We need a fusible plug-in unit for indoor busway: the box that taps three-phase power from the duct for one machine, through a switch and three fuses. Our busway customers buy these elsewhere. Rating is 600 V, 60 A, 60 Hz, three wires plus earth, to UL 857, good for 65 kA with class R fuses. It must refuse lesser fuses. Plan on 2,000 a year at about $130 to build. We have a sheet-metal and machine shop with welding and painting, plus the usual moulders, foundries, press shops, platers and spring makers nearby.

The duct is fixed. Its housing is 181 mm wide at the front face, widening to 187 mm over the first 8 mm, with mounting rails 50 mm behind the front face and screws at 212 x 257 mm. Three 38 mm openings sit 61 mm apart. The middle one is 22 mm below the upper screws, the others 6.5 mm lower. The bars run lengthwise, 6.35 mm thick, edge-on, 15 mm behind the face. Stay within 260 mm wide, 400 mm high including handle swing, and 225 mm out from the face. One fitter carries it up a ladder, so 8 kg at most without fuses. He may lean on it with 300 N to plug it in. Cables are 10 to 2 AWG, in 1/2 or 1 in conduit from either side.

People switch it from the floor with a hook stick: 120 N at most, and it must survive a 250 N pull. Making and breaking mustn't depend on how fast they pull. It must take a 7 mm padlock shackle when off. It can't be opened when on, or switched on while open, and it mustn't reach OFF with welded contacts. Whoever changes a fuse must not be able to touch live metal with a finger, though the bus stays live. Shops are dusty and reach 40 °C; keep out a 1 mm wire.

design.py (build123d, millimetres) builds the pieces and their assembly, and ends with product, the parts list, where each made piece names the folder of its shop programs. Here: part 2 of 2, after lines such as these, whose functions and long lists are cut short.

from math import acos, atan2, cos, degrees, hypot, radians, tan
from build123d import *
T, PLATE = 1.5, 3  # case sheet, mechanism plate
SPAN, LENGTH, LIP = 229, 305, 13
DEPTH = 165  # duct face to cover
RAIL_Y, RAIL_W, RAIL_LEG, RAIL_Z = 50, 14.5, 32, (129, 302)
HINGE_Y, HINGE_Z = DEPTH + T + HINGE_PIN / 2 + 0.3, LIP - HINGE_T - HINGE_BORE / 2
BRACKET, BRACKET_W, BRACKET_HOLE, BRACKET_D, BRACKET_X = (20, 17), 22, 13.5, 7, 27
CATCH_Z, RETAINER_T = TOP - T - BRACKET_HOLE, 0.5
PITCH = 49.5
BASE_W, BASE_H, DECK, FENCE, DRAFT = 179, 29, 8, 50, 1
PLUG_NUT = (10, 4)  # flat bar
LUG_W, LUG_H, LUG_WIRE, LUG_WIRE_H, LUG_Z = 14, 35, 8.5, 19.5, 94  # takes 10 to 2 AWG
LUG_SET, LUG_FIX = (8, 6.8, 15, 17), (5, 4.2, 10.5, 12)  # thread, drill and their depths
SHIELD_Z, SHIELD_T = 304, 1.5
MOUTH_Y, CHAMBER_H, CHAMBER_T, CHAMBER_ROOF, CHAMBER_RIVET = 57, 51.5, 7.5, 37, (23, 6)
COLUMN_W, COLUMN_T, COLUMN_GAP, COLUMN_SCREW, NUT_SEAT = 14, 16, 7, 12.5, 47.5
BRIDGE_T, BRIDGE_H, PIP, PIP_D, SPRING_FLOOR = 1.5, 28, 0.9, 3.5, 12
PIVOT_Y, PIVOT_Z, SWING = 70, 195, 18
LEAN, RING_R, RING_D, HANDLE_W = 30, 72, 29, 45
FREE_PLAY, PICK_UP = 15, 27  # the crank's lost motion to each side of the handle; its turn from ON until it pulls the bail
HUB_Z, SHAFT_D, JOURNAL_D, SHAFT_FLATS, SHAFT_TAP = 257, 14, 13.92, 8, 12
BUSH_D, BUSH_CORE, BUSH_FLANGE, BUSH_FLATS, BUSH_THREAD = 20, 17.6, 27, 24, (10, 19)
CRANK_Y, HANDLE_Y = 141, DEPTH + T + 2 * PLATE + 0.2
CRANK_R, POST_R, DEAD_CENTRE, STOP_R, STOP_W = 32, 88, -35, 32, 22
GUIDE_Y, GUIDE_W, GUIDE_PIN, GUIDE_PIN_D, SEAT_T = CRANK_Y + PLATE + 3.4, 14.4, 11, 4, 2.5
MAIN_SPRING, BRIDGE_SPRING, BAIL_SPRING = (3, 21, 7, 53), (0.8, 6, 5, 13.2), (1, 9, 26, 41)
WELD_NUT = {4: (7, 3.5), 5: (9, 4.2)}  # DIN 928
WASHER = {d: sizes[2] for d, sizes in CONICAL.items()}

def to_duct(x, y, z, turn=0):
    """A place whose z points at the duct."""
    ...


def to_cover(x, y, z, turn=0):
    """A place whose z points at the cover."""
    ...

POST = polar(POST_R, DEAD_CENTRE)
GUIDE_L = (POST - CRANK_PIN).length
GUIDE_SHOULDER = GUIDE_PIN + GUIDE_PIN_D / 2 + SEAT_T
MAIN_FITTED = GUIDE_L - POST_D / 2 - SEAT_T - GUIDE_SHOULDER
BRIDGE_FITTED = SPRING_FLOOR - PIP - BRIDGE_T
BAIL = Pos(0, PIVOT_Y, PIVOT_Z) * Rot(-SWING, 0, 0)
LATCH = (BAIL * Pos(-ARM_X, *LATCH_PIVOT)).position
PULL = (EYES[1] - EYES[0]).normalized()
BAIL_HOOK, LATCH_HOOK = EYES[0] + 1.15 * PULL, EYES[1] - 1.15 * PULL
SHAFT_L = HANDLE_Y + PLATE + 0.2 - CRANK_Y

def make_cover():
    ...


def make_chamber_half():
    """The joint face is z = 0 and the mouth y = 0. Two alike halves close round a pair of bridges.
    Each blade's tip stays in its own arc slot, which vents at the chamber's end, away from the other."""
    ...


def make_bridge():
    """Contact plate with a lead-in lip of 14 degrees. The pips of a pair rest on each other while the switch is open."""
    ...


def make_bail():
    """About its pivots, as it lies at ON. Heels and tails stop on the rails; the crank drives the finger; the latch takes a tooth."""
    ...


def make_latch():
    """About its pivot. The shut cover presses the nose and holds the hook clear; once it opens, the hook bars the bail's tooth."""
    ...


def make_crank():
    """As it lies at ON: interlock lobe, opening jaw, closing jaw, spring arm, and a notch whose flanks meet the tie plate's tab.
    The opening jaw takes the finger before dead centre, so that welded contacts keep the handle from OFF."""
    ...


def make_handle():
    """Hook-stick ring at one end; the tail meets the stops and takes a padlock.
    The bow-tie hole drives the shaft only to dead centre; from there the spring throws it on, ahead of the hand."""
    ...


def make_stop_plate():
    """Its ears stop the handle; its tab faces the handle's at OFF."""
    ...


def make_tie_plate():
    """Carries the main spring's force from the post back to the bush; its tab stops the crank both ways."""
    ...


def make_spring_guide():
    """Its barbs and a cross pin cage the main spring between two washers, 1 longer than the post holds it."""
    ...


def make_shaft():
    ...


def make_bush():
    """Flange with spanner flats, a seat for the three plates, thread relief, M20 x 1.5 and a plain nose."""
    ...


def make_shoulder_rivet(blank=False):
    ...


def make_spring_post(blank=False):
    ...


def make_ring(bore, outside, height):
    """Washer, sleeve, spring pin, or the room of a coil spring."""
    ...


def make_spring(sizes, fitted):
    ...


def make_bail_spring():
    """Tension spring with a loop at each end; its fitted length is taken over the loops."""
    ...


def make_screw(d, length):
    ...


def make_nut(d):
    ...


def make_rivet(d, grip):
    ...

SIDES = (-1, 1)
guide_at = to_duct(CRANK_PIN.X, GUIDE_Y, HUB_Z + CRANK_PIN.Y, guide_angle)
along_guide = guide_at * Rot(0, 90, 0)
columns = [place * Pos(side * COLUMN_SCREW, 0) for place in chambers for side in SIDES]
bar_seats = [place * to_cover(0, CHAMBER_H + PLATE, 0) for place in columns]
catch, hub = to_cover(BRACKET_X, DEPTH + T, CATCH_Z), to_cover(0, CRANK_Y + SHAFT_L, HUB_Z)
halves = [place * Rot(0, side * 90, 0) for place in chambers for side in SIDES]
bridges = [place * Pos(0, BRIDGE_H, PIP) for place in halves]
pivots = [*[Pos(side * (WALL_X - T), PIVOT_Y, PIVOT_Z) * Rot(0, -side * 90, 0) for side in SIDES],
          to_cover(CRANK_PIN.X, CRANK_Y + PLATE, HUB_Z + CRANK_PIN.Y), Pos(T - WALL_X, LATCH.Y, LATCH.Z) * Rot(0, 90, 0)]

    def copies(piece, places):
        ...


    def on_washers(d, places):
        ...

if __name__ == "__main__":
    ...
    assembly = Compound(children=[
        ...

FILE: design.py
        *copies(make_screw(3.5, 9.5), [to_cover(side * PITCH / 2, RAIL_Y + FENCE + SHIELD_T, SHIELD_Z) for side in SIDES]),  # Shield screw
        BAIL * make_bail(),  # Bail-1
        *copies(make_shoulder_rivet(), pivots),  # Shoulder rivet
        *copies(make_ring(8.4, 16, 1.6), pivots),  # Pivot washer
        pivots[3] * Pos(0, 0, -T) * make_ring(6.4, 20, T),  # Latch washer-1
        Pos(LATCH) * Plane.YZ.location * make_latch(),  # Latch-1
        Plane(BAIL_HOOK, x_dir=(1, 0, 0), z_dir=PULL).location * make_bail_spring(),  # Bail spring-1
        *copies(make_chamber_half(), halves),  # Chamber half
        *copies(make_bridge(), bridges),  # Bridge
        *copies(make_spring(BRIDGE_SPRING, BRIDGE_FITTED), [place * Pos(0, 0, BRIDGE_T) for place in bridges]),  # Bridge spring
        *copies(make_rivet(3, 2 * CHAMBER_T), [place * Pos(*CHAMBER_RIVET, CHAMBER_T) for place in halves]),  # Chamber rivet
        *copies(make_nut(4), [place * to_duct(0, NUT_SEAT, 0, 90) for place in columns]),  # Chamber nut
        *copies(make_screw(4, 12), on_washers(4, bar_seats)),  # Chamber screw
        Pos(0, DEPTH, 0) * make_cover(),  # Cover-1
        catch * Pos(0, 0, WASHER[5]) * make_screw(5, 12),  # Cover screw-1
        to_duct(BRACKET_X, DEPTH, CATCH_Z) * make_ring(5, 10, RETAINER_T),  # Screw retainer-1
        to_cover(0, DEPTH + T, HUB_Z) * make_stop_plate(),  # Stop plate-1
        to_duct(0, DEPTH, HUB_Z, DEAD_CENTRE) * make_tie_plate(),  # Tie plate-1
        to_duct(0, DEPTH + T + PLATE, HUB_Z) * make_bush(),  # Bush-1
        to_duct(0, DEPTH - PLATE, HUB_Z) * make_nut(BUSH_D),  # Bush nut-1
        to_duct(POST.X, DEPTH - PLATE, HUB_Z + POST.Y) * make_spring_post(),  # Spring post-1
        to_cover(0, CRANK_Y, HUB_Z, LEAN) * make_shaft(),  # Shaft-1
        to_duct(0, CRANK_Y + PLATE, HUB_Z, 2 * LEAN) * make_crank(),  # Crank-1
        to_cover(0, HANDLE_Y, HUB_Z, LEAN) * make_handle(),  # Handle-1
        hub * make_ring(5.5, 18, 2),  # Handle washer-1
        hub * Pos(0, 0, 2 + WASHER[5]) * make_screw(5, 12),  # Handle screw-1
        guide_at * make_spring_guide(),  # Spring guide-1
        along_guide * Pos(0, 0, GUIDE_SHOULDER) * make_spring(MAIN_SPRING, MAIN_FITTED),  # Main spring-1
        *copies(make_ring(15, 24, SEAT_T), [along_guide * Pos(0, 0, GUIDE_SHOULDER + z) for z in (MAIN_FITTED, -SEAT_T)]),  # Seat washer
        guide_at * Pos(GUIDE_PIN, 0, -10) * make_ring(2.4, GUIDE_PIN_D, 20),  # Guide pin-1
    ])

    def named(piece, *numbers):
        return [f"{piece}-{n}" for n in numbers]

    def made(name, material, finish, **more):
        return {name: {"folder": name.lower().replace(" ", "_"), "material": material, "finish": finish, **more}}

    def bought(name, grams, material="steel", finish="zinc steel", **more):
        return {"bought": name, "material": material, "finish": finish, "grams": grams, **more}

    def thread(d, pitch, start, end, male=False):
        return {"male": male, "d": d, "pitch": pitch, "from": start, "to": end}

    def put(what, way=None, travel=30):
        return {"put": [what] if isinstance(what, str) else what, **({"from": way, "travel": travel} if way else {})}

    def normal(place):
        return tuple(place.z_axis.direction)

    GREY, BLACK, ZINC = "#8f9490 paint", "#1b1b1d plastic", "zinc steel"
    SHEET, STEEL, COPPER = "steel DC01", "structural steel S355", "copper ETP"
    DUCT, COVER, LEFT, RIGHT, UP, DOWN = (0, -1, 0), (0, 1, 0), (-1, 0, 0), (1, 0, 0), (0, 0, 1), (0, 0, -1)
    straps = ["Outer strap-1", "Middle strap-1", "Outer strap-2"]
    undone = 8 * 360
    over_bail, over_eye = normal(BAIL * to_cover(0, 0, 0)), normal(along_guide * Rot(180, 0, 0))
    lip = (HINGE_Z, HINGE_Y - T)  # the cover folds right back against it
    cover_open = 360 - degrees(atan2(*lip) + acos((HINGE_Y - DEPTH - T) / hypot(*lip)))

    def plug_steps(n):
        return [{"group": f"leaves {n}", "steps": [put(f"Plug contact-{n}"), put(f"Plug nut-{n}", UP)]},
                {"group": f"plug {n}", "steps": [put(f"Tube-{n}"), put(straps[n - 1], UP, 40), put(f"@leaves {n}", DUCT, 100),
                                                 put(f"Spring washer M5-{n}", COVER), put(f"Plug screw-{n}", COVER)]}]

    def chamber_steps(n):
        a, b = 2 * n - 1, 2 * n
        stack = [f"Bridge spring-{a}", f"Bridge-{a}", f"Bridge-{b}", f"Bridge spring-{b}", f"Chamber half-{b}"]
        return [{"group": f"chamber {n}", "steps": [put(f"Chamber half-{a}"), *[put(each, RIGHT) for each in stack], put(named("Chamber rivet", a, b), RIGHT),
                                                    put(f"Chamber nut-{a}", LEFT), put(f"Chamber nut-{b}", RIGHT)]}]

    product = {
        "name": "Fusible busway plug-in unit, 60 A 600 V",
        "yearly": 2000,
        "part_of": "plug-in busway",
        "stands": False,
        "mounted": ["Left side-1", "Right side-1"],  # flange screws and fuses are the fitter's
        "pieces": {
            # For earthing, the flanges' seats, the earth lug's seat, the hinge bores and the cover screw's land stay bare.
            **made("Left side", SHEET, GREY), **made("Right side", SHEET, GREY),
            **made("Top wall", SHEET, GREY), **made("Bottom wall", SHEET, GREY),
            **made("Left rail", SHEET, GREY), **made("Right rail", SHEET, GREY),
            **made("Cover", SHEET, GREY), **made("Hinge leaf", SHEET, GREY), **made("Stop plate", STEEL, GREY),
            **made("Bracket", STEEL, GREY),
            **made("Barrier", "vulcanised fibre", "#4a4c52 plastic"), **made("Line shield", "vulcanised fibre", "#4a4c52 plastic"),
            **made("Line base", "BMC", BLACK), **made("Load base", "BMC", BLACK), **made("Chamber half", "BMC", BLACK),
            **made("Tube", "PBT-GF30 V0", "#8c8a8c plastic"),
            **made("Plug contact", "phosphor bronze", "bronze"), **made("Fuse clip", "phosphor bronze", "tin"),
            **made("Middle strap", COPPER, "copper"), **made("Outer strap", COPPER, "copper"), **made("Terminal", COPPER, "tin"),
            **made("Line contact", COPPER, "silver"), **made("Load contact", COPPER, "silver"), **made("Bridge", COPPER, "silver"),
            **made("Lug", "aluminium 6061-T6", "tin", threads=[thread(8, 1.25, [0, 0, LUG_H], [0, 0, LUG_H - LUG_SET[2]]), thread(5, 0.8, [0, 0, 0], [0, 0, LUG_FIX[2]])]),
            **made("Plug nut", "mild steel S235", ZINC, threads=[thread(5, 0.8, [0, 0, 0], [0, 0, PLUG_NUT[1]])]),
            **made("Rejector", SHEET, ZINC), **made("Latch", STEEL, ZINC),
            **made("Bail", "steel C45", ZINC), **made("Handle", STEEL, ZINC), **made("Crank", STEEL, "blackened steel"),
            **made("Tie plate", STEEL, ZINC), **made("Spring guide", STEEL, ZINC),
            **made("Shaft", STEEL, "blackened steel", threads=[thread(5, 0.8, [0, 0, SHAFT_L], [0, 0, SHAFT_L - SHAFT_TAP])]),
            **made("Bush", "brass C360", "brass", threads=[thread(BUSH_D, 1.5, *[[0, 0, z] for z in BUSH_THREAD], male=True)]),
            **made("Shoulder rivet", "cold-heading steel C10C", ZINC, set=True), **made("Spring post", "bolt steel 23MnB4", ZINC, set=True),
            **made("Main spring", "spring steel", "blackened steel"), **made("Bail spring", "spring steel", "blackened steel"),
            **made("Bridge spring", "stainless steel 304", "stainless steel"),
            "Hinge rivet": {"bought": "RIVET 5x3.5"}, "Barrier rivet": {"bought": "RIVET 4x2.5"}, "Lug stop": {"bought": "RIVET 4x1.5"},
            "Chamber rivet": {"bought": "RIVET 3x15"}, "Hinge pin": {"bought": "RIVET 4x40"},  # semi-tubular, so that the shanks don't swell
            "Guide pin": bought("spring pin ISO 8752 4 x 20", 1.3, "spring steel"),  # slit, and 4.5 across when free
            "Base screw": {"bought": "ISO7045 M4x14"}, "Chamber screw": {"bought": "ISO7045 M4x12"}, "Strap screw": {"bought": "ISO7045 M4x20"},
            "Plug screw": {"bought": "ISO7045 M5x10"}, "Cover screw": {"bought": "ISO7045 M5x12"}, "Joint screw": {"bought": "ISO7045 M5x12"},
            "Clip screw": {"bought": "ISO7045 M5x20"}, "Terminal screw": {"bought": "ISO7045 M5x20"}, "Handle screw": {"bought": "ISO7045 M5x12"},
            "Shield screw": {"bought": "TAPPING 3.5x9.5"},
            "Lug screw": bought("dog-point set screw ISO 4028 M8 x 16", 4.5, threads=[thread(8, 1.25, [0, 0, 0], [0, 0, -12], male=True)]),
            "Chamber nut": {"bought": "ISO4032 M4"}, "Strap nut": {"bought": "ISO4032 M4"}, "Nut M5": {"bought": "ISO4032 M5"},
            "Bush nut": {"bought": "ISO4035 M20x1.5"},
            "Rail nut": bought("square weld nut DIN 928 M4", 1, finish=GREY, threads=[thread(4, 0.7, [0, 0, 0], [0, 0, WELD_NUT[4][1]])]),
            "Cover nut": bought("square weld nut DIN 928 M5", 2, finish=GREY, threads=[thread(5, 0.8, [0, 0, 0], [0, 0, WELD_NUT[5][1]])]),
            **{f"Spring washer M{d}": bought(f"conical spring washer DIN 6796 M{d}", grams, "spring steel") for d, grams in ((4, 0.4), (5, 0.7))},
            "Strap sleeve": bought("spacer sleeve 4.3 x 6 x 8", 0.9), "Clip sleeve": bought("spacer sleeve 5.3 x 8 x 8", 1.8),
            "Pivot washer": {"bought": "ISO7089 M8"}, "Seat washer": bought("small washer ISO 7092 M14", 5.4),
            "Latch washer": bought("fender washer 6.4 x 20 x 1.5", 3.3), "Handle washer": bought("extra large washer ISO 7094 M5", 3.6),
            "Screw retainer": bought("captive-screw retaining washer M5", 0.2, "spring steel"),  # its teeth ride in the thread
        },
        "bodies": {
            "case": ["Left side-1"],
            "cover": ["Cover-1", "Stop plate-1", "Tie plate-1", "Bush-1", "Bush nut-1", "Spring post-1", "Screw retainer-1"],
            "cover screw": ["Cover screw-1", "Spring washer M5-17"],
            "handle": ["Handle-1"],
            "crank": ["Shaft-1", "Crank-1", "Handle washer-1", "Spring washer M5-18", "Handle screw-1", "Shoulder rivet-3", "Pivot washer-3"],
            "guide": ["Spring guide-1", "Guide pin-1", "Seat washer-2"],
            "seat": ["Seat washer-1"],
            "latch": ["Latch-1"],
            "bail": ["Bail-1", *[f"Chamber {each}-{n}" for each in ("half", "rivet", "nut", "screw") for n in range(1, 7)], *named("Spring washer M4", *range(7, 13))],
            **{f"bridge {n}": [f"Bridge-{n}"] for n in range(1, 7)},
        },
        "joins": [
            *[[end, side, "weld"] for end in ("Top wall-1", "Bottom wall-1") for side in ("Left side-1", "Right side-1")],  # spot welds
            ["Left rail-1", "Left side-1", "weld"], ["Right rail-1", "Right side-1", "weld"], ["Stop plate-1", "Cover-1", "weld"],
            ["Bracket-1", "Top wall-1", "weld"], ["Bracket-2", "Top wall-1", "weld"],
            *[[leaf, "Bottom wall-1", "weld"] for leaf in named("Hinge leaf", 1, 2)],
            ["Cover nut-1", "Bracket-1", "weld"],
            ["Bush nut-1", "Bush-1", "glue"],  # thread locker
            ["Shaft-1", "Crank-1", "weld"],  # TIG, round the shaft's end
            ["Guide pin-1", "Spring guide-1", "press"],
            *[[f"Rail nut-{n}", "Left rail-1" if n < 4 else "Right rail-1", "weld"] for n in range(1, 7)],
            ["Shoulder rivet-1", "Left side-1", "stake"], ["Shoulder rivet-2", "Right side-1", "stake"],
            ["Shoulder rivet-3", "Crank-1", "stake"], ["Shoulder rivet-4", "Left side-1", "stake"], ["Spring post-1", "Cover-1", "stake"],
        ],
        "joints": [
            # Blades and bridges get contact grease; journal, pivots, guide, post and the crank's jaws get lithium grease.
            {"name": "cover screw", "type": "screw", "on": "case", "moves": "cover screw", "at": [BRACKET_X, DEPTH, CATCH_Z], "axis": COVER,
             "pitch": 0.8, "range": [0, undone], "comes_out": True},  # out of its nut; the retainer keeps it in the cover
            {"name": "cover", "type": "hinge", "on": "case", "moves": "cover", "at": [0, HINGE_Y, HINGE_Z], "axis": LEFT,
             "range": [0, cover_open], "after": {"cover screw": undone}, "holds_by": "hand"},  # only at OFF
            {"name": "switch", "type": "hinge", "on": "cover", "moves": "crank", "at": [0, DEPTH, HUB_Z], "axis": COVER, "range": [0, 2 * LEAN]},
            {"name": "handle", "type": "hinge", "on": "crank", "moves": "handle", "at": [0, DEPTH, HUB_Z], "axis": COVER,
             "range": [-FREE_PLAY, FREE_PLAY], "after": {"switch": LEAN}, "holds_by": "hand"},  # lost motion on the shaft
            {"name": "latch", "type": "hinge", "on": "case", "moves": "latch", "at": LATCH, "axis": LEFT, "range": [0, SWING]},
            {"name": "guide", "type": "hinge", "on": "crank", "moves": "guide", "at": guide_at.position, "axis": COVER},
            {"name": "seat", "type": "slide", "on": "guide", "moves": "seat", "at": guide_at.position, "axis": normal(along_guide),
             "range": [POST_R - CRANK_R - GUIDE_L, 0]},
            {"name": "bail", "type": "hinge", "on": "case", "moves": "bail", "at": BAIL.position, "axis": RIGHT, "range": [0, SWING]},
            *[{"name": f"bridge {n}", "type": "slide", "on": "bail", "moves": f"bridge {n}", "at": place.position, "axis": normal(place), "range": [0, 1.2]}
              for n, place in enumerate(bridges, 1)],
        ],
        "loops": [{"between": ["guide", "cover"], "type": "slot", "at": [POST.X, GUIDE_Y, HUB_Z + POST.Y], "axis": COVER, "along": normal(along_guide)}],
        "followers": [
            {"joint": "seat", "between": ["Seat washer-1", "Spring post-1"], "toward": 1},
            {"joint": "latch", "between": ["Latch-1", "Cover-1"], "toward": 1},
            {"joint": "bail", "between": ["Bail-1", "Crank-1"], "pushed": True},  # once clear of the blades, its spring also pulls it open
            *[{"joint": f"bridge {n + 1}", "between": [f"Bridge-{n + 1}", f"Load contact-{n // 2 + 1}"], "toward": -1} for n in range(6)],
        ],
        "stops": [
            *[{"joint": "switch", "at": at, "between": pair} for at in (0, 2 * LEAN) for pair in (["Crank-1", "Tie plate-1"], ["Handle-1", "Stop plate-1"])],
            *[{"joint": "handle", "at": side * FREE_PLAY, "between": ["Handle-1", "Shaft-1"]} for side in SIDES],
            {"joint": "latch", "at": SWING, "between": ["Latch-1", "Bail-1"]},
            {"joint": "bail", "at": 0, "between": ["Bail-1", "Left rail-1"]},
            {"joint": "bail", "at": SWING, "between": ["Bail-1", "Left rail-1"]},
            {"joint": "cover", "at": 0, "between": ["Cover-1", "Top wall-1"]},
            {"joint": "cover", "at": cover_open, "between": ["Cover-1", "Bottom wall-1"]},
        ],
        "springs": [
            {"copy": "Main spring-1", "from": ["guide", (along_guide * Pos(0, 0, GUIDE_SHOULDER)).position],
             "to": ["seat", (along_guide * Pos(0, 0, GUIDE_SHOULDER + MAIN_FITTED)).position]},
            {"copy": "Bail spring-1", "from": ["bail", BAIL_HOOK], "to": ["latch", LATCH_HOOK]},
            *[{"copy": f"Bridge spring-{n}", "from": [f"bridge {n}", (place * Pos(0, 0, BRIDGE_T)).position],
               "to": ["bail", (place * Pos(0, 0, BRIDGE_T + BRIDGE_FITTED)).position]} for n, place in enumerate(bridges, 1)],
        ],
        "order": [
            {"group": "left", "steps": [put("Left rail-1"), put(named("Rail nut", 1, 2, 3), COVER), put("Left side-1", LEFT)]},
            {"group": "right", "steps": [put("Right rail-1"), put(named("Rail nut", 4, 5, 6), COVER), put("Right side-1", RIGHT)]},
            {"group": "top", "steps": [put("Bracket-1"), put("Cover nut-1", DUCT), put("Top wall-1", UP), put("Bracket-2", DOWN)]},
            put("Bottom wall-1"), put(named("Hinge leaf", 1, 2), DOWN), put(named("Hinge rivet", 1, 2), UP),
            put("@left", LEFT), put("@right", RIGHT), put("@top", UP),
            put(named("Lug stop", 1, 2), LEFT), put("Lug-4", LEFT), put("Spring washer M5-7", RIGHT), put("Joint screw-4", RIGHT), put("Lug screw-4", LEFT),
            *[step for n in (1, 2, 3) for step in plug_steps(n) + chamber_steps(n)],
            {"group": "line", "steps": [
                put("Line base-1"), put(named("Line contact", 1, 2, 3), DUCT, 70), put(["@plug 1", "@plug 2", "@plug 3"], DUCT),
                put(named("Strap sleeve", *range(1, 7)), COVER, 70), put(named("Strap screw", *range(1, 7)), COVER, 80),
                put(named("Spring washer M4", *range(1, 7)), DUCT, 100), put(named("Strap nut", *range(1, 7)), DUCT, 100),
                put(named("Clip sleeve", 1, 2, 3), COVER, 70), put(named("Load contact", 1, 2, 3), COVER, 60),
                put(named("Fuse clip", 1, 2, 3), COVER, 60), put(named("Clip screw", 1, 2, 3), DUCT, 110),
                put(named("Spring washer M5", 8, 9, 10), COVER, 60), put(named("Nut M5", 1, 2, 3), COVER, 60),
                put("Line shield-1", COVER), put(named("Shield screw", 1, 2), COVER)]},
            put("@line", DUCT, 160), put(named("Spring washer M4", 14, 15, 17, 18), DUCT, 110), put(named("Base screw", 2, 3, 5, 6), DUCT, 110),
            put("Barrier-1", DUCT, 160), put(named("Barrier rivet", 1, 2), UP),
            {"group": "load", "steps": [
                put("Load base-1"), put(named("Clip sleeve", *range(4, 10)), COVER, 70), put(named("Terminal", 1, 2, 3), COVER, 60),
                put(named("Fuse clip", 4, 5, 6), COVER, 60), put(named("Rejector", 1, 2, 3), COVER, 60),
                put(named("Terminal screw", *range(1, 7)), DUCT, 50), put(named("Spring washer M5", *range(11, 17)), COVER, 60),
                put(named("Nut M5", *range(4, 10)), COVER, 60), put(named("Lug", 1, 2, 3), COVER, 60),
                put(named("Spring washer M5", 4, 5, 6), DUCT, 40), put(named("Joint screw", 1, 2, 3), DUCT, 50), put(named("Lug screw", 1, 2, 3), COVER)]},
            put("@load", DUCT, 160), put(named("Spring washer M4", 13, 16), DUCT, 110), put(named("Base screw", 1, 4), DUCT, 110),
            {"group": "bail", "steps": [
                put("Bail-1"), put(["@chamber 1", "@chamber 2", "@chamber 3"], normal(BAIL * to_duct(0, 0, 0)), 60),
                put(named("Spring washer M4", *range(7, 13)), over_bail), put(named("Chamber screw", *range(1, 7)), over_bail)]},
            put(named("Pivot washer", 1, 2), COVER, 110), put("@bail", COVER, 130), put("Shoulder rivet-1", RIGHT, 20), put("Shoulder rivet-2", LEFT, 20),
            put("Latch washer-1", COVER, 40), put("Pivot washer-4", COVER, 40), put("Latch-1", DOWN, 15), put("Shoulder rivet-4", RIGHT, 20),
            {"put": ["Bail spring-1"], "path": [[6.5, 0, 0], [0, 90, 0]]},
            {"group": "spring", "steps": [  # caged under a press
                put("Spring guide-1"), *[put(each, over_eye, 80) for each in ("Seat washer-1", "Main spring-1", "Seat washer-2")], put("Guide pin-1", COVER)]},
            {"group": "crank", "steps": [put("Crank-1"), put("Shaft-1", COVER), put("Pivot washer-3", COVER), put("@spring", COVER), put("Shoulder rivet-3", COVER)]},
            {"group": "cover", "steps": [
                put("Cover-1"), put("Stop plate-1", COVER), put("Tie plate-1", DUCT), put("Spring post-1", DUCT), put("Bush-1", COVER, 40),
                put("Bush nut-1", DUCT), put("@crank", DUCT, 50), put("Handle-1", COVER, 40), put("Handle washer-1", COVER),
                put(named("Spring washer M5", 17, 18), COVER), put(["Handle screw-1", "Cover screw-1"], COVER), put("Screw retainer-1", DUCT)]},
            put("@cover", COVER, 50), put("Hinge pin-1", LEFT, 50), put("Hinge pin-2", RIGHT, 50),
        ],
        "show": [
            *[step for way, end in ((1, 2 * LEAN), (-1, 0)) for step in (
                {"move": {"handle": way * FREE_PLAY}, "seconds": 0.3}, {"move": {"switch": LEAN + way * 5}, "seconds": 0.8},
                {"move": {"switch": end, "handle": way * (FREE_PLAY + 5 - LEAN)}, "seconds": 0.2}, {"move": {"handle": 0}, "seconds": 0.3})],
            {"move": {"cover screw": undone}, "seconds": 0.6}, {"move": {"cover": 80}, "seconds": 1.4}, {"move": {"cover": 0}, "seconds": 1},
        ],
        "spec": {
            "volts": 600, "amps": 60, "hz": 60, "ka": 65, "watts_lost": 30, "cooling": "AN", "ip": 40,  # with class R fuses, shut and on its duct
            "size": [SPAN, None, None],
            "mates": [["Left side-1", "busway side rail"], ["Right side-1", "busway side rail"],
                      *[[each, "busway bar edge 6.35"] for each in named("Plug contact", 1, 2, 3)],
                      *[[each, "class R 60 A 600 V clips"] for each in named("Fuse clip", *range(1, 7))]],
            "swap": {"pull": COVER, "grip": "Left side-1", "release": "four flange screws", "live": False, "tools": True},
            "work": [{"drive": "switch", "by": "arm", "out": "bail", "travel": SWING, "newtons": 4600}],  # N mm: the drag of dry contacts
            "loads": [{"joint": "handle", "newtons": 250}],
        },
    }
